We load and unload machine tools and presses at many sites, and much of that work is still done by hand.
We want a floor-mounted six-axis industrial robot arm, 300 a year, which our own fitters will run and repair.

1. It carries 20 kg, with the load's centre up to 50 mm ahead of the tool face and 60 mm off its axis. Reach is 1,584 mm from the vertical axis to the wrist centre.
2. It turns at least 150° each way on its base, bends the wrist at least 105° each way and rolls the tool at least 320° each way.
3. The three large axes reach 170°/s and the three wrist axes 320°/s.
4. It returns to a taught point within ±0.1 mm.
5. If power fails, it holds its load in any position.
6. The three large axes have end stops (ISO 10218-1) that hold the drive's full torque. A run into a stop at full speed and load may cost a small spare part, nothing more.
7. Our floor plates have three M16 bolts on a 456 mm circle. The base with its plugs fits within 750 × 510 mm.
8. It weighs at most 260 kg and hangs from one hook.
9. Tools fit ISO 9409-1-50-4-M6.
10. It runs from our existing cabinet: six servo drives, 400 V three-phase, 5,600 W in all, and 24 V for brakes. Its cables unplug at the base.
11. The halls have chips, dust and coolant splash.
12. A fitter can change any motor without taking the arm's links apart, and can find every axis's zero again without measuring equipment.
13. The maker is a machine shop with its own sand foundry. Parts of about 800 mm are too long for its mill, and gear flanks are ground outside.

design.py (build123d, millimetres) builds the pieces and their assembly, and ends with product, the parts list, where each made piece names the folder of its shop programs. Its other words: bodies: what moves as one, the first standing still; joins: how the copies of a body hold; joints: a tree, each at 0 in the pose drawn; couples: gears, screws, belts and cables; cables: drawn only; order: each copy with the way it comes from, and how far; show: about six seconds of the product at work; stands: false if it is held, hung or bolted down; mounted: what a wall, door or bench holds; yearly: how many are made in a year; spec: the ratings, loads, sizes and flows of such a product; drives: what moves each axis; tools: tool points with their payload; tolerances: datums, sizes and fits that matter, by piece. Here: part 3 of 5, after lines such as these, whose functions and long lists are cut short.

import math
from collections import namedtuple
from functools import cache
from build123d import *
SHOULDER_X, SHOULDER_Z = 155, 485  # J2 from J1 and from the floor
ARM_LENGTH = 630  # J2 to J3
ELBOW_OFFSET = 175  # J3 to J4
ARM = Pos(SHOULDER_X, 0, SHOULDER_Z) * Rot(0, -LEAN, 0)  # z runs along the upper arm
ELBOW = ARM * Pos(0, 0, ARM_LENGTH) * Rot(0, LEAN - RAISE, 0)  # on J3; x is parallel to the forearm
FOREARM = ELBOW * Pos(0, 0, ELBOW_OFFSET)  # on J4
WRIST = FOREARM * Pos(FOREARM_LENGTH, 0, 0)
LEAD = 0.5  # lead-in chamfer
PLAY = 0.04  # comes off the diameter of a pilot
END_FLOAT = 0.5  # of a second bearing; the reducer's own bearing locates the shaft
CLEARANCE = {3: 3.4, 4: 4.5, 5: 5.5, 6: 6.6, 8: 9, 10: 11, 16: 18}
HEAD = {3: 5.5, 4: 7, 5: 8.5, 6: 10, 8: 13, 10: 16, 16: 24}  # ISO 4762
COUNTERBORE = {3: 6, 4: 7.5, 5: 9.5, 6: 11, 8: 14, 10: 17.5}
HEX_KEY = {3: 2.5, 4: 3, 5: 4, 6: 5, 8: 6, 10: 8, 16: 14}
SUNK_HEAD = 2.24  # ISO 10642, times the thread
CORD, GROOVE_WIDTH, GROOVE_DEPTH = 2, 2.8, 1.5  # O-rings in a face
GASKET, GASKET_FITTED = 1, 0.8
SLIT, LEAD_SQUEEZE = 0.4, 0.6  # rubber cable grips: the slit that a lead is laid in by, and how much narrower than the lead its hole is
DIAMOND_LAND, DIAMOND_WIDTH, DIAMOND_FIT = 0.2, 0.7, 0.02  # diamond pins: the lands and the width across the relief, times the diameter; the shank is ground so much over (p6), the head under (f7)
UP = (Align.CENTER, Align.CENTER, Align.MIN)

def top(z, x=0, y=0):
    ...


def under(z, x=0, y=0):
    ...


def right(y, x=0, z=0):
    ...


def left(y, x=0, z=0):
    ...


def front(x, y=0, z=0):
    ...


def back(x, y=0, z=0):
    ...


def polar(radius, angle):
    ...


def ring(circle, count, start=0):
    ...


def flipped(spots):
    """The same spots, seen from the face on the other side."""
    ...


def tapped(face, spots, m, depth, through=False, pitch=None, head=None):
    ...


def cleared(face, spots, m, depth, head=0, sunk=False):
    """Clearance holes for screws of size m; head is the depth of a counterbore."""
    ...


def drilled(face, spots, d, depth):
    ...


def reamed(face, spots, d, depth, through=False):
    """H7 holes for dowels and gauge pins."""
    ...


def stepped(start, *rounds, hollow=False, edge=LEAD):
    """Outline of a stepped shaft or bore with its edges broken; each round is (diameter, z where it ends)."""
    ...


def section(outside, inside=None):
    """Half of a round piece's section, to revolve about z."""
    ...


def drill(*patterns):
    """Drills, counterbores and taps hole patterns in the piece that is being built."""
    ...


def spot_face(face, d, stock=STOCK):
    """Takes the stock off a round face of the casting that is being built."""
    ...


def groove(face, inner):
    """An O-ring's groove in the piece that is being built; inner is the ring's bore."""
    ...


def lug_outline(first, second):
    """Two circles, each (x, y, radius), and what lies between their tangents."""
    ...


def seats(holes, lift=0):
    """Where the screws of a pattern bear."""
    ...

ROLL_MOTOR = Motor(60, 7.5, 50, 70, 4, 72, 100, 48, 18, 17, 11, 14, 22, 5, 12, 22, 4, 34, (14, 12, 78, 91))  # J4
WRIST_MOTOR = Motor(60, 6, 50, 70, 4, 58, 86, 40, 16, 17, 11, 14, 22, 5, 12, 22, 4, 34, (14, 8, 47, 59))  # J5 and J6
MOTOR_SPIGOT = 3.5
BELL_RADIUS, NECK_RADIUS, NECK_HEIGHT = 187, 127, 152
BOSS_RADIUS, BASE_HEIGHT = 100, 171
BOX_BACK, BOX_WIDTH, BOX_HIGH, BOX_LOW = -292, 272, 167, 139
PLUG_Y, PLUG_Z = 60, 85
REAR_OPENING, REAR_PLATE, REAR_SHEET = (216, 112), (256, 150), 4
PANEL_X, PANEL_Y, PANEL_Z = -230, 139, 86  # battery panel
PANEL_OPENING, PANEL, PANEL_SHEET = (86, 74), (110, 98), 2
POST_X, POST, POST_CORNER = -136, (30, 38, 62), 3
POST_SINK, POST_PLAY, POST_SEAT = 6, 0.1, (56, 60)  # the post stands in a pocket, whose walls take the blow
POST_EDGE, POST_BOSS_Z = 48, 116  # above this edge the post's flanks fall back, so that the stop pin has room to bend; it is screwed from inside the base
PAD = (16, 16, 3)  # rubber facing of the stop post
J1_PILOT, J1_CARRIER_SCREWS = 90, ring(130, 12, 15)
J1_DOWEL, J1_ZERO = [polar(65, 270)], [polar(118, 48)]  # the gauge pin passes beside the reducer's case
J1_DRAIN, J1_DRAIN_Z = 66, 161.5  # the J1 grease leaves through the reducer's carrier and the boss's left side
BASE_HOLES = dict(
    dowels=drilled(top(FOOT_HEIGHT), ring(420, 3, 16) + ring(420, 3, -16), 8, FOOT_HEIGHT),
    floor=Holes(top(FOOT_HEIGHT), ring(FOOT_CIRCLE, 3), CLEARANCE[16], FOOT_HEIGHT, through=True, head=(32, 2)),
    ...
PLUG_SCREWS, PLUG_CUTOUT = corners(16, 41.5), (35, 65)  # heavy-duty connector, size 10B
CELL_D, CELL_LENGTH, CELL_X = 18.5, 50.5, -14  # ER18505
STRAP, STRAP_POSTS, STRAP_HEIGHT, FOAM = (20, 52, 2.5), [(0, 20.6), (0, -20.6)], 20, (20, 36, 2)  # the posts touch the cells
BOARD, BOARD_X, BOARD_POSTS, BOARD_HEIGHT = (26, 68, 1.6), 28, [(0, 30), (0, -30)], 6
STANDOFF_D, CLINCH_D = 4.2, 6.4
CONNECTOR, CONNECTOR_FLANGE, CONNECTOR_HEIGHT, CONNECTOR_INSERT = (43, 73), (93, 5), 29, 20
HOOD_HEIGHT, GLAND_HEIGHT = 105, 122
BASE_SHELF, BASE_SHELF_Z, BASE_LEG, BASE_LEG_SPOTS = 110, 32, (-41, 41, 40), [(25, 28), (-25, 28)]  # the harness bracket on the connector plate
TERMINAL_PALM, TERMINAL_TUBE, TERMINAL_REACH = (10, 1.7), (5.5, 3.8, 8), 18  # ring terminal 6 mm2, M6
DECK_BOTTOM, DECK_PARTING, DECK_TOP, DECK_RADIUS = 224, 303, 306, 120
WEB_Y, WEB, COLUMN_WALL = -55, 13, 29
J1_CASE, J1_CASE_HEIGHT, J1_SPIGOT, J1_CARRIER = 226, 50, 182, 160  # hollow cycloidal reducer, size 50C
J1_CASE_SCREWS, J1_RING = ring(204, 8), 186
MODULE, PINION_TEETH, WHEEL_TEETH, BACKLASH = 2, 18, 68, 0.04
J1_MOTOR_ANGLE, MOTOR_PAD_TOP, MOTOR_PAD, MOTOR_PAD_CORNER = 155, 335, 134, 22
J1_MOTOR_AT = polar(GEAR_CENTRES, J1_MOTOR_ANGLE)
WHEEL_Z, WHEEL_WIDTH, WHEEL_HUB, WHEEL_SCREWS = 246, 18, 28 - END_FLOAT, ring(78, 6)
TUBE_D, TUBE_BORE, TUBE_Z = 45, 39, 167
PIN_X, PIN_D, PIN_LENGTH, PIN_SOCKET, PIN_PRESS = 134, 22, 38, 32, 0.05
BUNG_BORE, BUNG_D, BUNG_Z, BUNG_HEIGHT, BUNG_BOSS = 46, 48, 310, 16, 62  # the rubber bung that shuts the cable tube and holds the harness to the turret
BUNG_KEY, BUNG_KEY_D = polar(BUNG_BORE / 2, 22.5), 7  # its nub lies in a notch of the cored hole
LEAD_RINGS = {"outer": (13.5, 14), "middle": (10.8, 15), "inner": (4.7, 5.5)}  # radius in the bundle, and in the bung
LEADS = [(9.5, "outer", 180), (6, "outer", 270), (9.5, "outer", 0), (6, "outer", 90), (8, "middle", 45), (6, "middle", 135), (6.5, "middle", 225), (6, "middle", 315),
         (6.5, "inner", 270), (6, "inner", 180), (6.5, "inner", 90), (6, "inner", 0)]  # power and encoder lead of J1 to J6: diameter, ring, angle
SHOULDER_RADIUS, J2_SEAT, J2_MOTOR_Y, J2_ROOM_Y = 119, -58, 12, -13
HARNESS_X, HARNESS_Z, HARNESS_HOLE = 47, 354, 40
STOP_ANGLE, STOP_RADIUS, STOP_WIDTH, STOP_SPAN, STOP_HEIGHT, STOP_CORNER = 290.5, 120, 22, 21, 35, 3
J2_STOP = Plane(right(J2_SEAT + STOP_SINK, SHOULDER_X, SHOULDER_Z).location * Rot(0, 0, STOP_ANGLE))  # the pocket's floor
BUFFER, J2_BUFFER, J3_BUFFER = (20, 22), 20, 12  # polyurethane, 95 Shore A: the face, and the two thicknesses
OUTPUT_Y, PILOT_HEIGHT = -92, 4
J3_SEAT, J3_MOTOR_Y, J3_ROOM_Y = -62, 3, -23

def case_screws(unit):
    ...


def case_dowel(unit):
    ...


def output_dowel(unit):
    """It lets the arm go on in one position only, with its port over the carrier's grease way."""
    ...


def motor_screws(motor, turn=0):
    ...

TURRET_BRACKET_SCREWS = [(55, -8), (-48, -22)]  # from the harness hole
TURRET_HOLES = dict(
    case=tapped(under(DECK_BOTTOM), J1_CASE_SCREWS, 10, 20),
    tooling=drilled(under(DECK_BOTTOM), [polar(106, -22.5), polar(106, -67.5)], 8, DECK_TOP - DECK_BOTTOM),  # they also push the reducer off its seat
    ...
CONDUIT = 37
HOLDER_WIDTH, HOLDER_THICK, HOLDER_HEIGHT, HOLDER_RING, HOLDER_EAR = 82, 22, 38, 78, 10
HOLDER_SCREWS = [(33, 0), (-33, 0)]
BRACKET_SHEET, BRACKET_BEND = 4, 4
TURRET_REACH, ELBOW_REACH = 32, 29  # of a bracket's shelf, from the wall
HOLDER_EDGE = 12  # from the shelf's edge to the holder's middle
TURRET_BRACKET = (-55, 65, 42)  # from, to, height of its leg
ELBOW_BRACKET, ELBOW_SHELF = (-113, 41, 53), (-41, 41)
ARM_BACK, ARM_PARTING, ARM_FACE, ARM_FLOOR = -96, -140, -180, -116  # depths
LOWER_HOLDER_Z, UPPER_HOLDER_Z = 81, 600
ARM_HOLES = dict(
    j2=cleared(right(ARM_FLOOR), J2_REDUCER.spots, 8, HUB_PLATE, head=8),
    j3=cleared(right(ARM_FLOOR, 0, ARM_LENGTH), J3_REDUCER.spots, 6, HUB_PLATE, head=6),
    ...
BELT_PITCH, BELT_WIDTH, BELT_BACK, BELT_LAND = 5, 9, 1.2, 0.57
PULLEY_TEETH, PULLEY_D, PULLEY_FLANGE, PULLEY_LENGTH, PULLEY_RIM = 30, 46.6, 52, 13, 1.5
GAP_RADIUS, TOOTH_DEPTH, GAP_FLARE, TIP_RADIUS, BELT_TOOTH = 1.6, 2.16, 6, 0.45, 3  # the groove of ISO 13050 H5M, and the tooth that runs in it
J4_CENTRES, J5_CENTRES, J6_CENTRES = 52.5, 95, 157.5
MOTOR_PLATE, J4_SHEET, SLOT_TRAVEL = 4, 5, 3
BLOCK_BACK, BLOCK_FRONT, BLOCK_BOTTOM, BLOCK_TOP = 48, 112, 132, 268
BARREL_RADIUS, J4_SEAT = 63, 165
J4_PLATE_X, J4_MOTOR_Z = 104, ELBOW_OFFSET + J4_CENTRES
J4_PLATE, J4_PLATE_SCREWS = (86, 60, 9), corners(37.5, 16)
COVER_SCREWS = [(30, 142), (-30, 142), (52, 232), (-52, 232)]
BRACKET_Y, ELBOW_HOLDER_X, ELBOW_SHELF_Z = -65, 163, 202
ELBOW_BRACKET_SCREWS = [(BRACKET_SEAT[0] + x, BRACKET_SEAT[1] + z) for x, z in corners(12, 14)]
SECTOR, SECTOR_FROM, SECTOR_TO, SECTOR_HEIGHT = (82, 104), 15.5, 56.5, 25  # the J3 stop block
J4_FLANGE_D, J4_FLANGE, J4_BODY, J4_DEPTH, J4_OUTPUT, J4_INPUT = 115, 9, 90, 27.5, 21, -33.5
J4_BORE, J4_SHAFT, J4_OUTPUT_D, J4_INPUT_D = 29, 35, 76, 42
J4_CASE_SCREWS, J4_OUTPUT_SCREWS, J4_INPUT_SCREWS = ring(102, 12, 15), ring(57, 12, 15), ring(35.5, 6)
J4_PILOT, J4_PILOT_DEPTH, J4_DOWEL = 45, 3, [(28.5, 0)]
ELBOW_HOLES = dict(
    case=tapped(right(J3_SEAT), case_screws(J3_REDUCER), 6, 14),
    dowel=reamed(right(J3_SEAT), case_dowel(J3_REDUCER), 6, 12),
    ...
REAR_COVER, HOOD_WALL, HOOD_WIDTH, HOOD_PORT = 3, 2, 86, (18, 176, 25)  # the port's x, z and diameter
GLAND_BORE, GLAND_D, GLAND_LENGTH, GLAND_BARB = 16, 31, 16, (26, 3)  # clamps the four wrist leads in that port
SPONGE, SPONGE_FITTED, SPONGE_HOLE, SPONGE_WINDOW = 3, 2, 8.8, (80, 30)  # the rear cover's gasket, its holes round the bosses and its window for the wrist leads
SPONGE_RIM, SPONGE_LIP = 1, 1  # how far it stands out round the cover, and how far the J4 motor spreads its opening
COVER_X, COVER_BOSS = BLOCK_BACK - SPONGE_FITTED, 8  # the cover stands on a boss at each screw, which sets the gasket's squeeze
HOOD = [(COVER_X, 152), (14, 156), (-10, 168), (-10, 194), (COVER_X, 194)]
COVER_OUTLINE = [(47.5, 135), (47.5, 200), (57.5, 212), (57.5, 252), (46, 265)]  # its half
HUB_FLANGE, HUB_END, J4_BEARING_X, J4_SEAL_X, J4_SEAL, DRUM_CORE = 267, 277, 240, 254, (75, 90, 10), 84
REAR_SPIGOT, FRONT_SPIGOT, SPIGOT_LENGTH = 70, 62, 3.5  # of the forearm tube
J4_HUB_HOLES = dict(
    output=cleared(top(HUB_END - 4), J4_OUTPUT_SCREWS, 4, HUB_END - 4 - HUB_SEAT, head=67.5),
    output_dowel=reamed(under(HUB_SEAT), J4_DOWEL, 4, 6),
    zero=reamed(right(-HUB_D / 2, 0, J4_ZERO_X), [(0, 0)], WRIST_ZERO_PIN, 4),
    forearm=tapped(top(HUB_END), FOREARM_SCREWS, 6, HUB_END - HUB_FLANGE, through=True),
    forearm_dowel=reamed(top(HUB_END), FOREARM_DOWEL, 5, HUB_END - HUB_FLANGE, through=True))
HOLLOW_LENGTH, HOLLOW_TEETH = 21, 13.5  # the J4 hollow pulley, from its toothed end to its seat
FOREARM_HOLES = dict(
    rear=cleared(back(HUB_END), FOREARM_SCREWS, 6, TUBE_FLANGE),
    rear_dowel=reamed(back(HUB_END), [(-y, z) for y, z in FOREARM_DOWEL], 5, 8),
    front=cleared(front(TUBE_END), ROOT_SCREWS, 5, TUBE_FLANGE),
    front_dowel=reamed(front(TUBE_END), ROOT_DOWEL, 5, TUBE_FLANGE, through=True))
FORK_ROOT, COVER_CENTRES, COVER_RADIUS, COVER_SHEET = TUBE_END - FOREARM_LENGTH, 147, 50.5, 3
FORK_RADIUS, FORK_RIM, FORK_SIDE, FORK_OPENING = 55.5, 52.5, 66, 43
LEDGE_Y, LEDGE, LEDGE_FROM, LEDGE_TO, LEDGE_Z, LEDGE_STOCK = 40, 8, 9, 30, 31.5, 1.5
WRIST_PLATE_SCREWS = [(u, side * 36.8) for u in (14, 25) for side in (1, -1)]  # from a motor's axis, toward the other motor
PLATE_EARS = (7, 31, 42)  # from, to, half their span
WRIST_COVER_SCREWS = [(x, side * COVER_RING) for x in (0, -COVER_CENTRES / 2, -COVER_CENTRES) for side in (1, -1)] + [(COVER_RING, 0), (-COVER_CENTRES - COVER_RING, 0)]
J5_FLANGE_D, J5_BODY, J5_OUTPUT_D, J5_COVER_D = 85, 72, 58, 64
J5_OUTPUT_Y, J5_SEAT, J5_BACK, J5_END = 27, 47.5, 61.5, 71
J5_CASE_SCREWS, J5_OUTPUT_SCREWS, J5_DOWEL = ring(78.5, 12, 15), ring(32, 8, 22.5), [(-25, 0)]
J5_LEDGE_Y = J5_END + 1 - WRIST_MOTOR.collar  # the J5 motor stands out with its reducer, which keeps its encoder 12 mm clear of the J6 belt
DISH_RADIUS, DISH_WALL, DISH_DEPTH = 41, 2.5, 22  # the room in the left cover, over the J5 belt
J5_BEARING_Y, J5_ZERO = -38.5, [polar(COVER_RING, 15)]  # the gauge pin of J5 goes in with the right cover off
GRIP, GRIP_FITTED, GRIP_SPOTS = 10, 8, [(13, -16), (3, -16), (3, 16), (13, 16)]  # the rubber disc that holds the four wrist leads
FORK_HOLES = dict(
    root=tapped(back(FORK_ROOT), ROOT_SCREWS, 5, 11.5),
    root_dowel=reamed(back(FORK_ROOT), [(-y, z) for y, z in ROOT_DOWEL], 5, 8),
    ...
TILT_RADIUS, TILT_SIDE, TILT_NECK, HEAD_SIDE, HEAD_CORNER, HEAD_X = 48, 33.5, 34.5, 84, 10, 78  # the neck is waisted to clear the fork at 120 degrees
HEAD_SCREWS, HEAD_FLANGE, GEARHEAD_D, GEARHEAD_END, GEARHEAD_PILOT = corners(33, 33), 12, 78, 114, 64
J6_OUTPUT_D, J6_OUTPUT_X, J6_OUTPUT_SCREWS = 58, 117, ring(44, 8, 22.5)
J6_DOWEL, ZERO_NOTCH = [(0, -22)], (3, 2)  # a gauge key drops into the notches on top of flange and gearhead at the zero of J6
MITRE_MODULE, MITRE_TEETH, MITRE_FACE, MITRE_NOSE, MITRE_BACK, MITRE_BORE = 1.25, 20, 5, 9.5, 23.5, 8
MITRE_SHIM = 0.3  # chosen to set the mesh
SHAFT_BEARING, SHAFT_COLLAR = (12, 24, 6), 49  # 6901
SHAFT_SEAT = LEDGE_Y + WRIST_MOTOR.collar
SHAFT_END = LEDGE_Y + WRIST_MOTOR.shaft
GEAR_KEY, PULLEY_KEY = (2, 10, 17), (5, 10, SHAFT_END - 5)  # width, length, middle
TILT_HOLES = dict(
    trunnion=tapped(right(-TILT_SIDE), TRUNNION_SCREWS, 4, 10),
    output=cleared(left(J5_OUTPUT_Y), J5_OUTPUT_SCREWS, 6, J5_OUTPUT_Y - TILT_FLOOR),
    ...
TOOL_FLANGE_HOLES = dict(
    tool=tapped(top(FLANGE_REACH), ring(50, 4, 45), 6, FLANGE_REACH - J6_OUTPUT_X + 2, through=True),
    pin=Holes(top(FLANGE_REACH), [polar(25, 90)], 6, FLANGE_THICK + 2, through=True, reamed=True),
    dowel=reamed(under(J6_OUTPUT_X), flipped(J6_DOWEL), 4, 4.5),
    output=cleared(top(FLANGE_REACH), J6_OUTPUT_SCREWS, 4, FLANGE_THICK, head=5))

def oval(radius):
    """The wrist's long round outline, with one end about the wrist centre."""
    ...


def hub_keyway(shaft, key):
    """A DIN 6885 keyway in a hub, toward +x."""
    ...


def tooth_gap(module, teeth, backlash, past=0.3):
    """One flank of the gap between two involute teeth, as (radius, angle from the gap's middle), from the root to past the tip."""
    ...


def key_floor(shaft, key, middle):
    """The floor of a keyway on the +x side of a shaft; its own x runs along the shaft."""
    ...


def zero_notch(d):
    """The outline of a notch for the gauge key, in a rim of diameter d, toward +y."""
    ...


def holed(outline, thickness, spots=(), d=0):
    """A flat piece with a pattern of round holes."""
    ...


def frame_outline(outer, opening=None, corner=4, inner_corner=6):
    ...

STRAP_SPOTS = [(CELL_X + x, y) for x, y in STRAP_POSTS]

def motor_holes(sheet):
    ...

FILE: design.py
def motor_plate(outline, sheet, spots, way):
    """A plate for a 60-frame motor; its slots run along the belt and set the tension."""
    with BuildPart() as plate:
        extrude(outline, sheet)
        Hole(WRIST_MOTOR.spigot / 2 + 0.1)
        with BuildSketch():
            with Locations(*spots):
                SlotCenterToCenter(SLOT_TRAVEL, CLEARANCE[4], rotation=way)
        extrude(amount=sheet, mode=Mode.SUBTRACT)
        drill(motor_holes(sheet))
    return plate.part


def make_j4_motor_plate():
    return motor_plate(frame_outline(J4_PLATE[:2], corner=J4_PLATE[2]), J4_SHEET, J4_PLATE_SCREWS, 90)


def make_wrist_motor_plate():
    start, end, span = PLATE_EARS
    with BuildSketch() as outline:
        RectangleRounded(WRIST_MOTOR.frame, WRIST_MOTOR.frame, WRIST_MOTOR.frame / 6)
        with Locations(((start + end) / 2, 0)):
            RectangleRounded(end - start, 2 * span, 3)
        fillet([v for v in outline.vertices() if abs(v.X - start) + abs(abs(v.Y) - WRIST_MOTOR.frame / 2) < 0.01], 2)
    return motor_plate(outline.sketch, MOTOR_PLATE, WRIST_PLATE_SCREWS, 0)


def make_wrist_cover():
    return holed(oval(COVER_RADIUS), COVER_SHEET, WRIST_COVER_SCREWS, CLEARANCE[3])


def make_dished_cover():
    """The left cover, which takes in the J5 belt."""
    with BuildPart() as cover:
        extrude(oval(DISH_RADIUS + DISH_WALL), DISH_DEPTH + DISH_WALL)
        fillet(cover.edges().group_by(Axis.Z)[-1], 6 + DISH_WALL)
        add(make_wrist_cover())
        with BuildPart(mode=Mode.SUBTRACT) as room:
            extrude(oval(DISH_RADIUS), DISH_DEPTH)
            fillet(room.edges().group_by(Axis.Z)[-1], 6)
    return cover.part


def make_wrist_gasket():
    with BuildSketch() as outline:
        add(oval(COVER_RADIUS))
        add(oval(FORK_OPENING + 0.5), mode=Mode.SUBTRACT)
    return holed(outline.sketch, GASKET, WRIST_COVER_SCREWS, CLEARANCE[3])


def slit_grip(d, thickness, leads):
    """A rubber disc with a hole for each lead (x, y, diameter), slit out to the rim so that leads go in with their plugs on."""
    with BuildPart() as grip:
        with BuildSketch():
            Circle(d / 2)
            for x, y, lead in leads:
                with Locations(Pos(x, y) * Rot(0, 0, math.degrees(math.atan2(y, x)))):
                    Circle((lead - LEAD_SQUEEZE) / 2, mode=Mode.SUBTRACT)
                    Rectangle(d, SLIT, align=(Align.MIN, Align.CENTER), mode=Mode.SUBTRACT)
        extrude(amount=thickness)
    return grip.part


def make_cable_grip():
    """Squeezed in the wrist's root, against a ledge; it takes the twist of J4 off the wrist motors' plugs."""
    return slit_grip(FRONT_SPIGOT + 1, GRIP, [(*spot, lead[0]) for spot, lead in zip(GRIP_SPOTS, LEADS[8:])])


def make_harness_bung():
    """Squeezed in the turret's deck; it takes the twist of J1 off the motors' plugs, and keeps water and chips out of the base."""
    with BuildPart() as bung:
        add(slit_grip(BUNG_D, BUNG_HEIGHT, [(*polar(LEAD_RINGS[name][1], angle + 90), d) for d, name, angle in LEADS]))
        with Locations(BUNG_KEY):
            Cylinder(BUNG_KEY_D / 2, BUNG_HEIGHT, align=UP)
    return bung.part


LEG_FROM = BRACKET_SHEET + BRACKET_BEND + 2
TURRET_LEG_SPOTS = [(x, z + HOLDER_HEIGHT + BRACKET_SHEET) for x, z in TURRET_BRACKET_SCREWS]
ELBOW_LEG_SPOTS = [(ELBOW_HOLDER_X - x, ELBOW_SHELF_Z - z) for x, z in ELBOW_BRACKET_SCREWS]


def leg_outline(start, end, height, shelf, spots, m):
    """The upright leg of a conduit bracket, as it lies on the wall, above its bend."""
    with BuildSketch() as leg:
        Polygon((start, LEG_FROM), (end, LEG_FROM), (end, height), (start, height), align=None)
        fillet([v for v in leg.vertices() if v.Y == height or v.X not in shelf], 3)
        with Locations(*spots):
            Circle(CLEARANCE[m] / 2, mode=Mode.SUBTRACT)
    return leg.sketch


def turret_leg():
    with BuildSketch() as leg:
        add(leg_outline(*TURRET_BRACKET, TURRET_BRACKET[:2], TURRET_LEG_SPOTS, 6))
        with Locations((0, HOLDER_HEIGHT + BRACKET_SHEET)):
            Circle(HARNESS_HOLE / 2 + 1, mode=Mode.SUBTRACT)
    return leg.sketch


def elbow_leg():
    start, end, height = ELBOW_BRACKET
    return leg_outline(-end, -start, height, ELBOW_SHELF, ELBOW_LEG_SPOTS, 5)


def base_leg():
    return leg_outline(*BASE_LEG, BASE_LEG[:2], BASE_LEG_SPOTS, 4)


def shelf_spots(reach):
    return [(x, HOLDER_EDGE - reach) for x, _ in HOLDER_SCREWS]


def conduit_bracket(leg, start, end, reach):
    """The shelf lies on z = 0 and reaches toward -y; the leg rises on the wall y = 0."""
    sheet, bend = BRACKET_SHEET, BRACKET_BEND
    with BuildPart() as bracket:
        with BuildSketch(front(start)) as angle:
            Polygon((0, LEG_FROM), (0, 0), (-reach, 0), (-reach, sheet), (-sheet, sheet), (-sheet, LEG_FROM), align=None)
            fillet([v for v in angle.vertices() if (v.X, v.Y) == (0, 0)], bend + sheet)
            fillet([v for v in angle.vertices() if (v.X, v.Y) == (-sheet, sheet)], bend)
        extrude(amount=end - start, dir=(1, 0, 0))
        fillet(bracket.edges().filter_by(Axis.Z).group_by(Axis.Y)[0], 3)
        extrude(right(0) * leg, sheet, dir=(0, -1, 0))
        with Locations(*shelf_spots(reach)):
            Cylinder(CLINCH_D / 2, sheet, align=UP, mode=Mode.SUBTRACT)
    return bracket.part


def make_turret_bracket():
    return conduit_bracket(turret_leg(), *TURRET_BRACKET[:2], TURRET_REACH)


def make_elbow_bracket():
    return conduit_bracket(elbow_leg(), *ELBOW_SHELF, ELBOW_REACH)


def make_base_bracket():
    return conduit_bracket(base_leg(), *BASE_LEG[:2], BASE_SHELF)


def cover_outline(grow=0):
    with BuildSketch() as outline:
        Polygon(*COVER_OUTLINE, *[(-y, z) for y, z in COVER_OUTLINE[::-1]], align=None)
        fillet(outline.vertices(), 10)
        if grow:
            offset(amount=grow)
    return outline.sketch


def make_elbow_gasket():
    """Self-adhesive closed-cell sponge on the elbow's land. It is stretched over the J4 motor, and follows it when the belt is tensioned."""
    with BuildSketch() as outline:
        add(cover_outline(SPONGE_RIM))
        with Locations((0, J4_MOTOR_Z)):
            RegularPolygon(ROLL_MOTOR.frame / 2 - SPONGE_LIP, 8, major_radius=False, rotation=22.5, mode=Mode.SUBTRACT)
        fillet(outline.vertices(Select.LAST), ROLL_MOTOR.frame / 10 - SPONGE_LIP)
        with Locations((0, ELBOW_OFFSET)):
            RectangleRounded(*SPONGE_WINDOW, 6, mode=Mode.SUBTRACT)
    return holed(outline.sketch, SPONGE, COVER_SCREWS, SPONGE_HOLE)


def make_elbow_cover():
    """Closes the elbow round the J4 motor; its hood leads the wrist's cables into the hollow shaft."""
    port_x, port_z, port_d = HOOD_PORT
    with BuildPart() as cover:
        extrude(back(COVER_X) * cover_outline(), REAR_COVER)
        with Locations(back(BLOCK_BACK)), Locations(*COVER_SCREWS):
            Cylinder(COVER_BOSS / 2, SPONGE_FITTED, align=UP)
        with BuildSketch(right(0)) as side:
            Polygon(*HOOD[::-1], align=None)
            fillet([v for v in side.vertices() if v.X < COVER_X], 6)
        extrude(amount=HOOD_WIDTH / 2, both=True)
        with BuildSketch(right(0)):
            add(side.sketch_local)
            offset(amount=-HOOD_WALL)
            Polygon((COVER_X, HOOD[0][1] + 4), (COVER_X, HOOD[-1][1] - HOOD_WALL), (COVER_X - 6, HOOD[-1][1] - HOOD_WALL), (COVER_X - 6, HOOD[0][1] + 4), align=None)
        extrude(amount=HOOD_WIDTH / 2 - HOOD_WALL, both=True, mode=Mode.SUBTRACT)
        with BuildSketch(back(COVER_X, 0, J4_MOTOR_Z)):  # the motor, and the way of its sockets
            RegularPolygon(ROLL_MOTOR.frame / 2 + SLOT_TRAVEL / 2, 8, major_radius=False, rotation=22.5)
            Rectangle(ROLL_MOTOR.sockets[0] + 2, ROLL_MOTOR.frame, align=(Align.CENTER, Align.MIN))
        extrude(amount=REAR_COVER, mode=Mode.SUBTRACT)
        with Locations(left(HOOD_WIDTH / 2, port_x, port_z)):
            Cylinder(port_d / 2, 2 * HOOD_WALL, mode=Mode.SUBTRACT)
        drill(cleared(back(COVER_X - REAR_COVER), COVER_SCREWS, 4, REAR_COVER + SPONGE_FITTED))
    return cover.part


# ================================================================ bought units, drawn to their sizes
GAP = 0.4  # between the parts of a unit


def round_body(start, *rounds, bore=None, edge=LEAD):
    """A stepped round body; bore lists the steps of its hole in the same way."""
    with BuildPart() as body:
        revolve(section(stepped(start, *rounds, edge=edge), bore and stepped(start, *bore, hollow=True, edge=0)), Axis.Z)
    return body.part


def integral_key(shaft, key, start, end):
    with BuildPart() as part:
        with BuildSketch(key_floor(shaft, key, (start + end) / 2)):
            SlotOverall(end - start, key)
        extrude(amount=key)
    return part.part


def shaft_end(motor):
    return tapped(top(motor.shaft), [(0, 0)], motor.end_screw, 2.5 * motor.end_screw + 2)


def socket_face(motor, k):
    """The middle of a motor's power socket (0) or encoder socket (1), where it stands on the motor."""
    z = motor.sockets[2 + k]
    return front(motor.frame / 2 if z < motor.body else motor.cap_d / 2, 0, -z)


def socket(motor, k):
    width, height = motor.sockets[:2]
    on_cap = motor.sockets[2 + k] > motor.body
    with BuildPart() as part:
        with BuildSketch(socket_face(motor, k).offset(-2 * on_cap)):
            RectangleRounded(width, width if motor.frame > 60 else width - 4, width / 4)
        extrude(amount=socket_reach(motor, k) + 2 * on_cap)
    return part.part


def socket_reach(motor, k):
    return motor.sockets[1] + (motor.sockets[2 + k] > motor.body) * (motor.frame - motor.cap_d) / 2


@cache
def make_motor_stator(motor):
    with BuildPart() as stator:
        with BuildSketch():
            RectangleRounded(motor.frame, motor.frame, motor.frame / 6)
            with Locations(*motor_screws(motor)):
                Circle(CLEARANCE[motor.screw] / 2, mode=Mode.SUBTRACT)
        extrude(amount=-motor.flange)
        with BuildSketch(top(-motor.flange)) as case:
            if motor.frame > 60:  # square, with a flute behind each screw
                RectangleRounded(motor.frame, motor.frame, motor.frame / 6)
                with PolarLocations(motor.circle / 2 + 10, 4, 45):
                    SlotCenterToCenter(20, HEAD[motor.screw] + 2, mode=Mode.SUBTRACT)
            else:
                RegularPolygon(motor.frame / 2, 8, major_radius=False, rotation=22.5)
                fillet(case.vertices(), motor.frame / 10)
        extrude(amount=motor.flange - motor.body)
        chamfer(stator.edges().group_by(Axis.Z)[0], 1)
        if motor.frame > 60:
            for z in (-motor.flange - 2, -motor.stator):  # seams of the end shields
                extrude(top(z) * frame_outline((2 * motor.frame,) * 2, (motor.frame - 1.2,) * 2, inner_corner=motor.frame / 6), -1, mode=Mode.SUBTRACT)
            for spot in ring((motor.frame + motor.cap_d) / 2, 4, 45):  # heads of the tie screws
                with Locations(under(-motor.body, *spot)):
                    add(round_body(0, (HEAD[5], 3), bore=[(HEX_KEY[5], 3)]))
        add(round_body(0, (motor.spigot - PLAY / 2, MOTOR_SPIGOT)))
        add([socket(motor, k) for k in (0, 1) if motor.sockets[2 + k] < motor.body])
        add(round_body(-motor.body, (motor.shaft_d + 0.1, 4 - motor.body), (motor.frame - 10, -motor.stator), (motor.rotor_d + 2 * GAP, -motor.flange),
                       (motor.collar_d + 0.1, MOTOR_SPIGOT), edge=0), mode=Mode.SUBTRACT)
    return stator.part


@cache
def make_motor_rotor(motor):
    with BuildPart() as rotor:
        add(round_body(-motor.body - motor.cap / 2, (motor.shaft_d / 2, -motor.body - 1), (motor.shaft_d, 1 - motor.stator), (motor.rotor_d, -motor.flange - 1),
                       (motor.collar_d, motor.collar), (motor.shaft_d - PLAY / 2, motor.shaft), edge=0.3))
        add(integral_key(motor.shaft_d, motor.key, motor.key_from, motor.key_to))
        drill(shaft_end(motor))
    return rotor.part


@cache
def make_motor_brake(motor):
    return round_body(4 - motor.body, (motor.frame - 10, -motor.stator - 6), (motor.frame - 18, -motor.stator), bore=[(motor.shaft_d + 2 * GAP, -motor.stator)])


@cache
def make_motor_encoder(motor):
    with BuildPart() as encoder:
        add(round_body(-motor.body - motor.cap, (motor.cap_d, -motor.body), edge=motor.cap / 16))
        add(round_body(-motor.body - motor.cap / 2 - 1, (motor.shaft_d / 2 + 2 * GAP, -motor.body - 2), (motor.shaft_d + 2 * GAP, -motor.body), edge=0), mode=Mode.SUBTRACT)
        if motor.sockets[3] > motor.body:
            add(socket(motor, 1))
    return encoder.part


J1_CASE_BOTTOM, J1_CARRIER_TOP, J1_INPUT_Z, J1_INPUT_D = DECK_BOTTOM - J1_CASE_HEIGHT, DECK_BOTTOM + 8, TUBE_Z + 31, 60
J1_CASE_HOLES = cleared(under(J1_CASE_BOTTOM), J1_CASE_SCREWS, 10, J1_CASE_HEIGHT, head=11)
J1_CARRIER_HOLES = tapped(under(BASE_HEIGHT), J1_CARRIER_SCREWS, 10, 18)
J1_INPUT_HOLES = tapped(top(WHEEL_Z), WHEEL_SCREWS, 5, 8, through=True)


def make_j1_reducer_case():
    with BuildPart() as case:
        add(round_body(J1_CASE_BOTTOM, (J1_CASE, DECK_BOTTOM), (J1_SPIGOT - PLAY / 2, DECK_BOTTOM + 10), bore=[(J1_CARRIER + 2 * GAP, DECK_BOTTOM + 10)], edge=1))
        groove(top(DECK_BOTTOM), J1_RING)
        drill(J1_CASE_HOLES)
    return case.part


def make_j1_reducer_carrier():
    with BuildPart() as carrier:
        add(round_body(TUBE_Z, (J1_PILOT - PLAY / 2, BASE_HEIGHT), (J1_CARRIER, J1_CARRIER_TOP), bore=[(TUBE_D, J1_INPUT_Z - GAP), (J1_INPUT_D + 2 * GAP, J1_CARRIER_TOP)]))
        drill(J1_CARRIER_HOLES, reamed(under(BASE_HEIGHT), flipped(J1_DOWEL), 8, 11), drilled(top(J1_CARRIER_TOP), [(0, J1_DRAIN)], 6, J1_CARRIER_TOP - BASE_HEIGHT))
    return carrier.part


def make_j1_reducer_input():
    end = WHEEL_Z + WHEEL_HUB + END_FLOAT + 10
    with BuildPart() as shaft:
        add(round_body(J1_INPUT_Z, (J1_INPUT_D, WHEEL_Z - 8), (90, WHEEL_Z), (J1_INPUT_D, end), bore=[(TUBE_D + 3, end)]))
        drill(J1_INPUT_HOLES)
    return shaft.part


def case_holes(unit):
    return cleared(top(unit.flange), case_screws(unit), unit.screw, unit.flange)


def carrier_holes(unit):
    return tapped(top(unit.output), unit.spots, unit.screw, 2 * unit.screw + 1)


def make_cycloid_case(unit):
    with BuildPart() as case:
        add(round_body(-unit.spigot, (unit.spigot_d - PLAY / 2, 0), (unit.flange_d, unit.flange), (unit.spigot_d - 4, unit.output - 4), bore=[(unit.carrier_d + 2 * GAP, unit.output - 4)], edge=1))
        groove(under(0), unit.case_ring)
        drill(case_holes(unit), reamed(top(unit.flange), case_dowel(unit), unit.screw, unit.flange, through=True))
    return case.part


def make_cycloid_carrier(unit, hub_end):
    """hub_end: how far the input gear's hub reaches into it."""
    end = unit.output + PILOT_HEIGHT
    with BuildPart() as carrier:
        add(round_body(1 - unit.spigot, (unit.carrier_d, unit.output), (unit.pilot_d - PLAY / 2, end), bore=[(unit.hub_d + 2 * GAP, hub_end + GAP), (INPUT_GEAR_D + 2 * GAP, end)]))
        drill(carrier_holes(unit), reamed(top(unit.output), output_dowel(unit), unit.screw, unit.screw + 3), drilled(top(unit.output), [unit.port], 6, unit.output + unit.spigot))
    return carrier.part


INPUT_GEAR_D, END_SCREW_GRIP = 20, 15


def make_cycloid_input_gear(unit, motor):
    with BuildPart() as gear:
        add(round_body(motor.collar, (unit.hub_d, unit.hub), (INPUT_GEAR_D, unit.gear),
                       bore=[(motor.shaft_d, motor.shaft + 1), (CLEARANCE[6], motor.shaft + END_SCREW_GRIP), (COUNTERBORE[6], unit.gear)]))
        extrude(hub_keyway(motor.shaft_d, motor.key), motor.key_to + 2, mode=Mode.SUBTRACT)
    return gear.part


J4_OUTPUT_HOLES = tapped(top(J4_OUTPUT), J4_OUTPUT_SCREWS, 4, 6, through=True)
J4_INPUT_HOLES = tapped(under(J4_INPUT), J4_INPUT_SCREWS, 3, 4.5, through=True)


def make_j4_reducer_housing():
    with BuildPart() as housing:
        add(round_body(-J4_DEPTH, (J4_BODY, 0), (J4_FLANGE_D, J4_FLANGE), (J4_BODY, J4_OUTPUT - 1), bore=[(J4_SHAFT + 2 * GAP, 2), (J4_OUTPUT_D + 2 * GAP, J4_OUTPUT - 1)]))
        drill(cleared(top(J4_FLANGE), J4_CASE_SCREWS, 4, J4_FLANGE))
    return housing.part


def make_j4_reducer_output():
    with BuildPart() as output:
        add(round_body(2 + GAP, (J4_OUTPUT_D, J4_OUTPUT), bore=[(J4_SHAFT + 2 * GAP, J4_OUTPUT - J4_PILOT_DEPTH), (J4_PILOT, J4_OUTPUT)]))
        drill(J4_OUTPUT_HOLES, reamed(top(J4_OUTPUT), J4_DOWEL, 4, 5))
    return output.part


def make_j4_reducer_input():
    with BuildPart() as shaft:
        add(round_body(J4_INPUT, (J4_INPUT_D, -J4_DEPTH - GAP), (J4_SHAFT, J4_OUTPUT + 1), bore=[(J4_BORE, J4_OUTPUT + 1)]))
        drill(J4_INPUT_HOLES)
    return shaft.part


J5_OUTPUT_HOLES = tapped(under(J5_OUTPUT_Y), J5_OUTPUT_SCREWS, 6, 11)
J5_WAVE_D, J5_WAVE_END = 48, J5_BACK - 2
J5_PULLEY_SEAT, J5_SHAFT_END = J5_LEDGE_Y + WRIST_MOTOR.collar, J5_LEDGE_Y + WRIST_MOTOR.shaft


def make_j5_reducer_housing():
    with BuildPart() as housing:
        add(round_body(J5_OUTPUT_Y + 3, (J5_BODY, J5_SEAT), (J5_FLANGE_D, J5_BACK), (J5_COVER_D, J5_END),
                       bore=[(J5_OUTPUT_D + 2 * GAP, J5_SEAT + GAP), (J5_WAVE_D + 2 * GAP, J5_WAVE_END + GAP), (WRIST_MOTOR.collar_d + 0.1, J5_END)]))
        drill(cleared(top(J5_BACK), J5_CASE_SCREWS, 3, J5_BACK - J5_SEAT))
    return housing.part


def make_j5_reducer_output():
    with BuildPart() as output:
        add(round_body(J5_OUTPUT_Y, (J5_OUTPUT_D - PLAY / 2, J5_SEAT)))
        drill(J5_OUTPUT_HOLES, reamed(under(J5_OUTPUT_Y), J5_DOWEL, 5, 7))
    return output.part


INPUT_END = tapped(top(J5_SHAFT_END), [(0, 0)], 4, 10)


def make_j5_reducer_input():
    with BuildPart() as shaft:
        add(round_body(J5_SEAT + GAP, (J5_WAVE_D, J5_WAVE_END), (WRIST_MOTOR.collar_d, J5_PULLEY_SEAT), (WRIST_MOTOR.shaft_d - PLAY / 2, J5_SHAFT_END), edge=0.3))
        add(integral_key(WRIST_MOTOR.shaft_d, WRIST_MOTOR.key, J5_PULLEY_SEAT + 1, J5_SHAFT_END))
        drill(INPUT_END)
    return shaft.part


J6_OUTPUT_HOLES = tapped(top(J6_OUTPUT_X), J6_OUTPUT_SCREWS, 4, 9)
J6_HEAD_HOLES = cleared(top(HEAD_X + HEAD_FLANGE), HEAD_SCREWS, 5, HEAD_FLANGE)
J6_HUB_D, J6_WAVE_D, J6_WAVE_X = 24, 48, (84, 98)


def make_j6_reducer_housing():
    with BuildPart() as housing:
        add(round_body(HEAD_X - 5, (GEARHEAD_PILOT, HEAD_X), (GEARHEAD_D, GEARHEAD_END), edge=1))
        with BuildSketch(top(HEAD_X)):
            RectangleRounded(HEAD_SIDE - 2, HEAD_SIDE, HEAD_CORNER)
        extrude(amount=HEAD_FLANGE)
        add(round_body(HEAD_X - 5, (J6_HUB_D + 0.1, J6_WAVE_X[0] - GAP), (J6_OUTPUT_D + 2 * GAP, GEARHEAD_END), edge=0), mode=Mode.SUBTRACT)
        extrude(top(GEARHEAD_END) * zero_notch(GEARHEAD_D), -8, mode=Mode.SUBTRACT)
        drill(J6_HEAD_HOLES)
    return housing.part


def make_j6_reducer_output():
    with BuildPart() as output:
        add(round_body(J6_WAVE_X[0], (J6_OUTPUT_D, J6_OUTPUT_X)))
        spot_face(top(J6_WAVE_X[0]), J6_WAVE_D + 2 * GAP, J6_WAVE_X[1] - J6_WAVE_X[0] + GAP)
        drill(J6_OUTPUT_HOLES, reamed(top(J6_OUTPUT_X), J6_DOWEL, 4, 6))
    return output.part


def make_j6_reducer_input():
    with BuildPart() as hub:
        add(round_body(SHAFT_SEAT, (J6_HUB_D, J6_WAVE_X[0]), (J6_WAVE_D, J6_WAVE_X[1])))
        spot_face(top(SHAFT_SEAT), WRIST_MOTOR.shaft_d, SHAFT_END - SHAFT_SEAT + 2)
        extrude(hub_keyway(WRIST_MOTOR.shaft_d, WRIST_MOTOR.key), SHAFT_END + 0.5, mode=Mode.SUBTRACT)
    return hub.part


def make_mitre_gear():
    """Zerol teeth, laid out on the back cone and drawn toward the apex; one gap lies on +x. Their lengthwise crowning is left out"""
    pitch, slope = MITRE_MODULE * MITRE_TEETH / 2, math.sqrt(0.5)
    cone = pitch / slope
    toe, tip = 1 - MITRE_FACE / cone, (pitch + MITRE_MODULE * slope, pitch - MITRE_MODULE * slope)
    flank = tooth_gap(MITRE_MODULE, MITRE_TEETH / slope, 0.12)
    heel = [polar(r, side * angle) for side in (1, -1) for r, angle in flank[::side]]
    heel = [Vector(pitch + (u - cone) * slope, v, pitch - (u - cone) * slope) for u, v in heel]
    with BuildPart() as gap:
        loft([Face(Wire.make_polygon([p * k for p in heel])) for k in (toe - 0.1, 1.1)], ruled=True)
    with BuildPart() as gear:
        nose, heel_back = toe * 2 * pitch - MITRE_NOSE, pitch + 2
        revolve(section([(nose, MITRE_NOSE), (toe * tip[0], toe * tip[1]), tip, (pitch - 2, heel_back), (7.5, heel_back), (7.5, MITRE_BACK - MITRE_SHIM)],
                        [(MITRE_BORE / 2, MITRE_NOSE), (MITRE_BORE / 2, MITRE_BACK - MITRE_SHIM)]), Axis.Z)
        with PolarLocations(0, MITRE_TEETH):
            add(gap.part, mode=Mode.SUBTRACT)
        extrude(hub_keyway(MITRE_BORE, GEAR_KEY[0]), MITRE_BACK, mode=Mode.SUBTRACT)
    return gear.part


def belt_length(centres):
    return round(2 * centres + PULLEY_TEETH * BELT_PITCH)


def make_belt(centres):
    """The driven pulley turns about the origin, the motor's about (centres, 0)."""
    half_turn, land = PULLEY_TEETH * BELT_PITCH / 2, PULLEY_D / 2
    teeth, middle = [], land - TOOTH_DEPTH + GAP_RADIUS
    for k in range(belt_length(centres) // BELT_PITCH):
        far, run = divmod((k + 0.5) * BELT_PITCH, centres + half_turn)
        tooth = Vector(run, middle) if run < centres else Vector(centres, 0) + polar(middle, 90 - 180 * (run - centres) / half_turn)
        teeth.append(Vector(centres, 0) - tooth if far else tooth)
    with BuildPart() as belt:
        with BuildSketch():
            with Locations((centres / 2, 0)):
                SlotCenterToCenter(centres, 2 * (land + BELT_LAND + BELT_BACK))
                SlotCenterToCenter(centres, 2 * land, mode=Mode.SUBTRACT)
            with Locations(*teeth):
                Circle(BELT_TOOTH / 2)
        extrude(amount=BELT_WIDTH / 2, both=True)
    return belt.part


@cache
def make_bearing_ring(bore_d, outer_d, width, outer):
    pitch, ball = (bore_d + outer_d) / 2, (outer_d - bore_d) / 4
    first, last = (pitch + 0.6 * ball, outer_d) if outer else (bore_d, pitch - 0.6 * ball)
    with BuildPart() as race:
        with BuildSketch(Plane.XZ) as half:
            with Locations(((first + last) / 4, width / 2)):
                Rectangle((last - first) / 2, width)
            chamfer(half.vertices(), 0.04 * width)
            with Locations((pitch / 2, width / 2)):
                Circle(0.52 * ball, mode=Mode.SUBTRACT)
        revolve(axis=Axis.Z)
    return race.part


@cache
def make_bearing_balls(bore_d, outer_d, width):
    pitch, ball = (bore_d + outer_d) / 2, (outer_d - bore_d) / 4
    with BuildPart() as balls:
        with BuildSketch(Plane.XZ):  # the cage
            with Locations((pitch / 2, width / 2 + 0.2 * ball)):
                Rectangle(0.35 * ball, 0.8 * ball)
        revolve(axis=Axis.Z)
        with Locations((0, 0, width / 2)):
            with PolarLocations(pitch / 2, 28):
                Sphere(ball / 2)
    return balls.part


@cache
def make_small_bearing(outer):
    bore_d, outer_d, width = SHAFT_BEARING
    first, last = (bore_d + 4, outer_d) if outer else (bore_d, bore_d + 3.8)
    return round_body(0, (last, width), bore=[(first, width)], edge=0.3 * outer)


def make_shaft_seal(shaft, outer, width):
    """The air side lies on z = 0."""
    r, h = shaft / 2, (outer - shaft) / 2
    case = [(0.93, 0), (1, 0.1), (1, 0.9), (0.93, 1), (0.76, 1), (0.72, 0.95), (0.72, 0.28)]
    lip = [(0.3, 0.28), (0.25, 0.42), (0.3, 0.56), (0.3, 0.76), (0.36, 0.8), (0.36, 0.88), (0.3, 0.95), (0.23, 0.95), (0, 0.72), (0.205, 0.28), (0.22, 0)]
    with BuildPart() as seal:
        with BuildSketch(Plane.XZ):
            Polygon(*[(r + a * h, b * width) for a, b in case], *[(r + a * width, b * width) for a, b in lip], align=None)
        revolve(axis=Axis.Z)
    return seal.part


@cache
def make_o_ring(inner):
    with BuildPart() as o_ring:
        Torus((inner + CORD) / 2, CORD / 2)
    return o_ring.part


@cache
def make_washer(bore_d, outer_d, thickness):
    return round_body(0, (outer_d, thickness), bore=[(bore_d, thickness)], edge=0)


def make_key(width, length):
    with BuildPart() as key:
        with BuildSketch():
            SlotOverall(length, width)
        extrude(amount=width)
    return key.part


def hex_socket(z, across, depth):
    with BuildPart() as socket_:
        with BuildSketch(top(z)):
            RegularPolygon(across / 2, 6, major_radius=False)
        extrude(amount=-depth)
    return socket_.part


BUTTON = {3: (5.7, 1.65, 2), 4: (7.6, 2.2, 2.5), 5: (9.5, 2.75, 3), 6: (10.5, 3.3, 4)}  # ISO 7380: head, its height, key


@cache
def make_screw(standard, m, length):
    r, tip = m / 2, min(0.12 * m, 0.6)
    shank = [(r - tip, -length), (r, tip - length)]
    with BuildPart() as screw:
        if standard == "ISO4762":
            revolve(section([*shank, (r, 0), (HEAD[m] / 2, 0), (HEAD[m] / 2, 0.9 * m), (HEAD[m] / 2 - 0.09 * m, m)]), Axis.Z)
            add(hex_socket(m, HEX_KEY[m], 0.55 * m), mode=Mode.SUBTRACT)
        elif standard == "ISO7380":
            head, height, key = BUTTON[m]
            revolve(section([*shank, (r, 0), (head / 2, 0), (head / 2, 0.15 * height), (0.45 * head, 0.4 * height), (0.28 * head, height)]), Axis.Z)
            add(hex_socket(height, key, 0.6 * height), mode=Mode.SUBTRACT)
        elif standard == "ISO4026":
            revolve(section([*shank, (r, 0)]), Axis.Z)
            add(hex_socket(0, r, 0.6 * m), mode=Mode.SUBTRACT)
        else:
            revolve(section([*shank, (r, r - SUNK_HEAD * r), (SUNK_HEAD * r, 0)]), Axis.Z)
            add(hex_socket(0, BUTTON[m][2], 0.4 * m), mode=Mode.SUBTRACT)
    return screw.part


def make_floor_bolt():
    return make_screw("ISO4762", 16, FLOOR_SEATS[0].position.Z)  # the length that is anchored in the floor is left off


FLOOR_WASHER = (17, 30, 3)
FLOOR_SEATS = seats(BASE_HOLES["floor"], FLOOR_WASHER[2])


def make_grease_plug():
    with BuildPart() as plug:
        add(round_body(-8, (10, 0), (14, 3)))
        add(hex_socket(3, 5, 5), mode=Mode.SUBTRACT)
    return plug.part


def make_cable_gland():
    """The wall's outer face lies on z = 0."""
    barb, length = GLAND_BARB
    return round_body(-HOOD_WALL - length, (barb, -HOOD_WALL), (HOOD_PORT[2] - 0.2, 0), (GLAND_D, 3), (GLAND_D - 4, 5), (GLAND_D, GLAND_LENGTH), bore=[(GLAND_BORE, GLAND_LENGTH)], edge=0.3)


@cache
def make_dowel(d, length):
    return round_body(0, (d, length), edge=0.12 * d)


def make_diamond_pin(d, length, shank):
    """Its head bears on two lands only, at +y and -y, and is relieved along x."""
    land, width = DIAMOND_LAND * d / 2, DIAMOND_WIDTH * d / 2
    rim = math.sqrt((d / 2) ** 2 - land**2)
    with BuildPart() as pin:
        add(round_body(0, (d + DIAMOND_FIT, shank), (d - DIAMOND_FIT, length), edge=0.12 * d))
        with BuildSketch(top(shank)):
            for side in (1, -1):
                Polygon(*[(side * x, side * y) for x, y in ((width, 0), (land, -rim), (land, -d), (d, -d), (d, d), (land, d), (land, rim))], align=None)
        extrude(amount=length - shank, mode=Mode.SUBTRACT)
    return pin.part


def make_earth_terminal():
    (width, palm), (tube, wire, barrel) = TERMINAL_PALM, TERMINAL_TUBE
    with BuildPart() as terminal:
        with BuildSketch():
            Circle(width / 2)
            Rectangle(width / 2 + 0.2, width, align=(Align.MIN, Align.CENTER))
            Circle(3.2, mode=Mode.SUBTRACT)
        extrude(amount=palm)
        with BuildSketch(front(width / 2, 0, palm / 2)):
            RectangleRounded(width, palm, 0.2 * palm)
        with BuildSketch(front(TERMINAL_REACH - barrel, 0, tube / 2)):
            RectangleRounded(tube, tube, tube / 2 - 0.02)
        loft()
        with Locations(front(TERMINAL_REACH - barrel, 0, tube / 2)):
            Cylinder(tube / 2, barrel, align=UP)
            Cylinder(wire / 2, barrel, align=UP, mode=Mode.SUBTRACT)
    return terminal.part

def make_clinch_nut():
    return round_body(-0.9, (CLINCH_D, 0), (8.7, 2), bore=[(5, 2)], edge=0)


def make_standoff(length):
    return round_body(0, (STANDOFF_D, length), bore=[(3, length)], edge=0)


def make_cell():
    return round_body(-CELL_LENGTH / 2, (CELL_D, CELL_LENGTH / 2), edge=0.8)


def make_holder_base():
    with BuildPart() as holder:
        with BuildSketch():
            RectangleRounded(HOLDER_WIDTH, HOLDER_THICK, 3)
        extrude(amount=HOLDER_HEIGHT)
        spot_face(right(HOLDER_THICK / 2, 0, HOLDER_HEIGHT), CONDUIT + 1, HOLDER_THICK)
        drill(cleared(top(HOLDER_HEIGHT), HOLDER_SCREWS, 5, HOLDER_HEIGHT))
    return holder.part


HOLDER_HOLES = cleared(top(HOLDER_HEIGHT + HOLDER_RING / 2), HOLDER_SCREWS, 5, HOLDER_RING / 2, head=HOLDER_RING / 2 - HOLDER_EAR)


def make_holder_cap():
    with BuildPart() as cap:
        with Locations(right(0, 0, HOLDER_HEIGHT)):
            Cylinder(HOLDER_RING / 2, HOLDER_THICK)
        fillet(cap.edges().filter_by(GeomType.CIRCLE), 2)
        split(bisect_by=top(HOLDER_HEIGHT), keep=Keep.TOP)
        with BuildSketch(top(HOLDER_HEIGHT)):
            RectangleRounded(HOLDER_WIDTH, HOLDER_THICK, 3)
        extrude(amount=HOLDER_EAR)
        spot_face(right(HOLDER_THICK / 2, 0, HOLDER_HEIGHT), CONDUIT + 1, HOLDER_THICK)
        drill(HOLDER_HOLES)
    return cap.part


def make_connector_housing():
    with BuildPart() as housing:
        add(holed(frame_outline((CONNECTOR[0], CONNECTOR_FLANGE[0])), CONNECTOR_FLANGE[1], PLUG_SCREWS, CLEARANCE[4]))
        extrude(frame_outline(CONNECTOR), CONNECTOR_HEIGHT)
        extrude(frame_outline((PLUG_CUTOUT[0] - 1, PLUG_CUTOUT[1] - 1), corner=2), -CONNECTOR_INSERT)
    return housing.part


def make_connector_hood():
    with BuildPart() as hood:
        extrude(top(CONNECTOR_HEIGHT) * frame_outline(CONNECTOR), 18)
        loft([top(CONNECTOR_HEIGHT + 18) * frame_outline(CONNECTOR), top(HOOD_HEIGHT) * frame_outline((CONNECTOR[0] - 3, 42), corner=6)])
    return hood.part


def make_connector_gland():
    with BuildPart() as gland:
        with BuildSketch(top(HOOD_HEIGHT)):
            RegularPolygon(13.5, 6, major_radius=False)
        extrude(amount=5)
        with Locations((0, 0, HOOD_HEIGHT)):
            Cylinder(12.5, GLAND_HEIGHT - HOOD_HEIGHT, align=UP)
        fillet(gland.edges().sort_by(Axis.Z)[-1], 4)
        spot_face(under(GLAND_HEIGHT), 14, 10)
    return gland.part


def make_connector_lever():
    half, sheet = CONNECTOR[0] / 2, 1.5
    with BuildPart() as lever:
        for side in (1, -1):
            face = front(side * half)
            extrude(face * lug_outline((15, 18, 11), (41, 34, 8)), side * sheet)
            extrude(face * lug_outline((16, 42, 7), (41, 34, 7.5)), side * sheet)
            with Locations(face.location * Pos(15, 18, side * (sheet + 0.5)), face.location * Pos(16, 42, side * (sheet + 0.5))):
                Cylinder(3.5, 1)
        with Locations((0, 47.25, 34)):
            Box(2 * half, sheet, 7)
    return lever.part


# ================================================================ where the units sit
def turn(angle):
    return Rot(0, 0, angle)


def lift(height):
    return Pos(0, 0, height)


def on(frame, places):
    return [frame * place for place in places]


def spread(frames, spots, height=0):
    return [frame * Pos(x, y, height) for frame in frames for x, y in spots]


OVER = Rot(180, 0, 0)
ALONG_FOREARM = FOREARM * front(0).location
WRIST_LEFT, WRIST_RIGHT, WRIST_AHEAD = (WRIST * face(0).location for face in (left, right, front))

REAR_FACE = back(BOX_BACK, 0, PLUG_Z).location
CONNECTORS = spread([REAR_FACE], [(PLUG_Y, 0), (-PLUG_Y, 0)], GASKET_FITTED + REAR_SHEET)  # power, signals
PANEL_INSIDE = right(PANEL_Y + GASKET_FITTED, PANEL_X, PANEL_Z).location
CELLS = [PANEL_INSIDE * Pos(CELL_X, side * CELL_D / 2, CELL_D / 2) * Rot(0, 90, 0) for side in (1, -1)]
BATTERY_BOARD = PANEL_INSIDE * Pos(BOARD_X, 0, BOARD_HEIGHT)
STOP_POST, PIN_SEAT = Pos(POST_X, 0, NECK_HEIGHT - POST_SINK), under(DECK_BOTTOM, PIN_X).location
STOP_SECTOR = ELBOW * right(J3_SEAT).location
PADS = {"Stop pad": [face(side * POST[1] / 2, POST_X + 5, STOP_POST.position.Z + POST_EDGE - PAD[1] / 2).location for face, side in ((left, 1), (right, -1))],
        "J2 buffer": [J2_STOP.location * turn(side * STOP_SPAN / 2) * face(0, STOP_RADIUS, STOP_HEIGHT - BUFFER[1] / 2).location for face, side in ((right, -1), (left, 1))],
        "J3 buffer": [STOP_SECTOR * turn(angle) * face(0, sum(SECTOR) / 2, SECTOR_HEIGHT - BUFFER[1] / 2).location for face, angle in ((right, SECTOR_FROM), (left, SECTOR_TO))]}

J1_INPUT = turn(J1_MOTOR_ANGLE + 180 / WHEEL_TEETH)
J1_MOTOR = under(MOTOR_PAD_TOP, *J1_MOTOR_AT).location * turn(180 - J1_MOTOR_ANGLE)
J2_MOTOR = right(J2_MOTOR_Y, SHOULDER_X, SHOULDER_Z).location * turn(180)
J3_MOTOR = ELBOW * right(J3_MOTOR_Y).location * turn(90)
J4_MOTOR = ELBOW * front(J4_PLATE_X - J4_SHEET, 0, J4_MOTOR_Z).location * turn(90)
J5_MOTOR = WRIST * left(J5_LEDGE_Y, -J5_CENTRES).location * turn(90)
J6_MOTOR = WRIST * right(-LEDGE_Y, -J6_CENTRES).location * turn(90)
HALF_TOOTH = 180 / PULLEY_TEETH
J4_ROTOR, J5_ROTOR, J6_ROTOR = J4_MOTOR * turn(HALF_TOOTH), J5_MOTOR * turn(90), J6_MOTOR * turn(HALF_TOOTH - 90)
J2_CASE, J2_CARRIER = right(J2_SEAT, SHOULDER_X, SHOULDER_Z).location, ARM * right(J2_SEAT).location
J3_CASE, J3_CARRIER = ELBOW * right(J3_SEAT).location, ARM * right(J3_SEAT, 0, ARM_LENGTH).location
J4_UNIT = ALONG_FOREARM * lift(J4_SEAT)
J4_SHAFT_AT = J4_UNIT * turn(90)
J4_PULLEY = J4_SHAFT_AT * lift(J4_INPUT - HOLLOW_LENGTH)
J6_SHAFT = WRIST_AHEAD * turn(180 / MITRE_TEETH)
PULLEYS = on(J4_ROTOR, [lift(WRIST_MOTOR.collar)]) + [J5_ROTOR * lift(WRIST_MOTOR.collar), J6_ROTOR * lift(WRIST_MOTOR.collar), WRIST_LEFT * lift(J5_PULLEY_SEAT), WRIST_RIGHT * lift(SHAFT_SEAT)]
PULLEY_BODIES = ["J4 rotor", "J5 rotor", "J6 rotor", "J5 input", "cross shaft"]
GEAR_SHAFTS, SHAFT_BODIES = [WRIST_RIGHT, J6_SHAFT], ["cross shaft", "J6 input"]
SHAFT_BEARINGS = [shaft * lift(z) for shaft in GEAR_SHAFTS for z in (MITRE_BACK, SHAFT_COLLAR - SHAFT_BEARING[2])]
SLIM_BEARING, DRUM_BEARING = (60, 78, 10), (70, 90, 10)
J1_BEARING, J4_BEARING, J5_BEARING = lift(WHEEL_Z + WHEEL_HUB + END_FLOAT), ALONG_FOREARM * lift(J4_BEARING_X), WRIST_RIGHT * lift(-J5_BEARING_Y)
COVER_FACES = [WRIST * left(FORK_SIDE).location, WRIST * right(-FORK_SIDE).location]

TURRET_ANGLE = Pos(HARNESS_X, WEB_Y, HARNESS_Z - HOLDER_HEIGHT - BRACKET_SHEET)
ELBOW_ANGLE = ELBOW * Pos(ELBOW_HOLDER_X, BRACKET_Y, ELBOW_SHELF_Z) * Rot(0, 180, 0)
BASE_ANGLE = Pos(BOX_BACK - GASKET_FITTED, 0, BASE_SHELF_Z) * turn(90)
HOLDERS = [TURRET_ANGLE * Pos(0, HOLDER_EDGE - TURRET_REACH, BRACKET_SHEET), ARM * right(ARM_FLOOR, 0, LOWER_HOLDER_Z).location, ARM * right(ARM_FLOOR, 0, UPPER_HOLDER_Z).location,
           ELBOW * Pos(ELBOW_HOLDER_X, BRACKET_Y + HOLDER_EDGE - ELBOW_REACH, ELBOW_SHELF_Z), BASE_ANGLE * Pos(0, HOLDER_EDGE - BASE_SHELF, BRACKET_SHEET)]
HOLDER_BODIES = ["turret", "upper arm", "upper arm", "elbow", "base"]
CLINCH_NUTS = spread([HOLDERS[k] * lift(-BRACKET_SHEET) * OVER for k in (0, 3, 4)], HOLDER_SCREWS)
EARTH = seats(BASE_HOLES["earth"])[0] * turn(90)
GLAND = ELBOW * left(HOOD_WIDTH / 2, *HOOD_PORT[:2]).location
GREASE_PORTS = seats(TURRET_HOLES["ports"]) + seats(TURRET_HOLES["drain"]) + on(ARM, seats(ARM_HOLES["ports"])) + on(ELBOW, seats(ELBOW_HOLES["drain"])) + seats(BASE_HOLES["drain"])
PORT_BODIES = ["turret"] * 3 + ["upper arm"] * 2 + ["elbow", "base"]
PORT_RINGS = on(ARM, seats(ARM_HOLES["port_rings"])) + seats(BASE_HOLES["drain_ring"])
SQUEEZED, CORNER = lift(-GROOVE_DEPTH / 2), lift(MOTOR_SPIGOT + GROOVE_DEPTH / 2)  # an O-ring in its groove, or before a motor's spigot

# Each dowel is pressed to the floor of a hole in a made piece, and stands out into the piece that it clocks.
# Beside a pilot it is a diamond pin, relieved toward the pilot, so that the two fits don't fight
Dowels = namedtuple("Dowels", "body piece frame holes length diamond", defaults=(True,))
DOWELS = {
    "J1 carrier dowel": Dowels("base", "Base", Location(), BASE_HOLES["dowel"], 20),
    "J2 case dowel": Dowels("turret", "Turret", Location(), TURRET_HOLES["dowel"], 24),
    "J2 output dowel": Dowels("upper arm", "Upper arm", ARM, ARM_HOLES["j2_dowel"], 20),
    "J3 output dowel": Dowels("upper arm", "Upper arm", ARM, ARM_HOLES["j3_dowel"], 16),
    "J3 case dowel": Dowels("elbow", "Elbow housing", ELBOW, ELBOW_HOLES["dowel"], 20),
    "J3 stop dowel": Dowels("elbow", "Elbow housing", ELBOW, ELBOW_HOLES["stop_dowels"], 24, diamond=False),
    "J4 output dowel": Dowels("forearm", "J4 hub", ALONG_FOREARM, J4_HUB_HOLES["output_dowel"], 10),
    "Forearm dowel": Dowels("forearm", "Forearm tube", FOREARM, FOREARM_HOLES["rear_dowel"], 16),
    "Wrist root dowel": Dowels("forearm", "Wrist fork", WRIST, FORK_HOLES["root_dowel"], 16),
    "J5 output dowel": Dowels("tilt", "Tilt housing", WRIST, TILT_HOLES["dowel"], 12),
    "Tool flange dowel": Dowels("flange", "Tool flange", WRIST_AHEAD, TOOL_FLANGE_HOLES["dowel"], 10),
}

# The cap screws in the reducers, the links' flanges and the hard stops are of class 12.9.
Screws = namedtuple("Screws", "body standard m length seats finish", defaults=("blackened steel",))
CAP, BUTTON_HEAD, ORANGE, BLACK = "ISO4762", "ISO7380", "#f0682a paint", "black paint"
SCREWS = {
    "Connector plate screw": Screws("base", BUTTON_HEAD, 5, 12, seats(BASE_HOLES["rear"], GASKET_FITTED + REAR_SHEET)),
    "Connector screw, thread lock": Screws("base", CAP, 4, 10, spread(CONNECTORS, PLUG_SCREWS, CONNECTOR_FLANGE[1])),
    "Base bracket screw, thread lock": Screws("base", CAP, 4, 8, spread([BASE_ANGLE * right(-BRACKET_SHEET).location], BASE_LEG_SPOTS)),
    "Base holder screw": Screws("base", CAP, 5, 55, on(HOLDERS[4], seats(HOLDER_HOLES))),
    "Earth screw": Screws("base", CAP, 6, 12, [EARTH * lift(TERMINAL_PALM[1])], "zinc steel"),
    "Blanking screw, thread lock": Screws("base", "ISO4026", 6, 10, seats(BASE_HOLES["lid"])),
    "Panel screw": Screws("base", BUTTON_HEAD, 5, 10, seats(BASE_HOLES["panel"], GASKET_FITTED + PANEL_SHEET)),
    "Strap screw": Screws("base", BUTTON_HEAD, 3, 8, spread([PANEL_INSIDE], STRAP_SPOTS, STRAP_HEIGHT + STRAP[2])),
    "Board screw": Screws("base", BUTTON_HEAD, 3, 8, spread([BATTERY_BOARD], BOARD_POSTS, BOARD[2])),
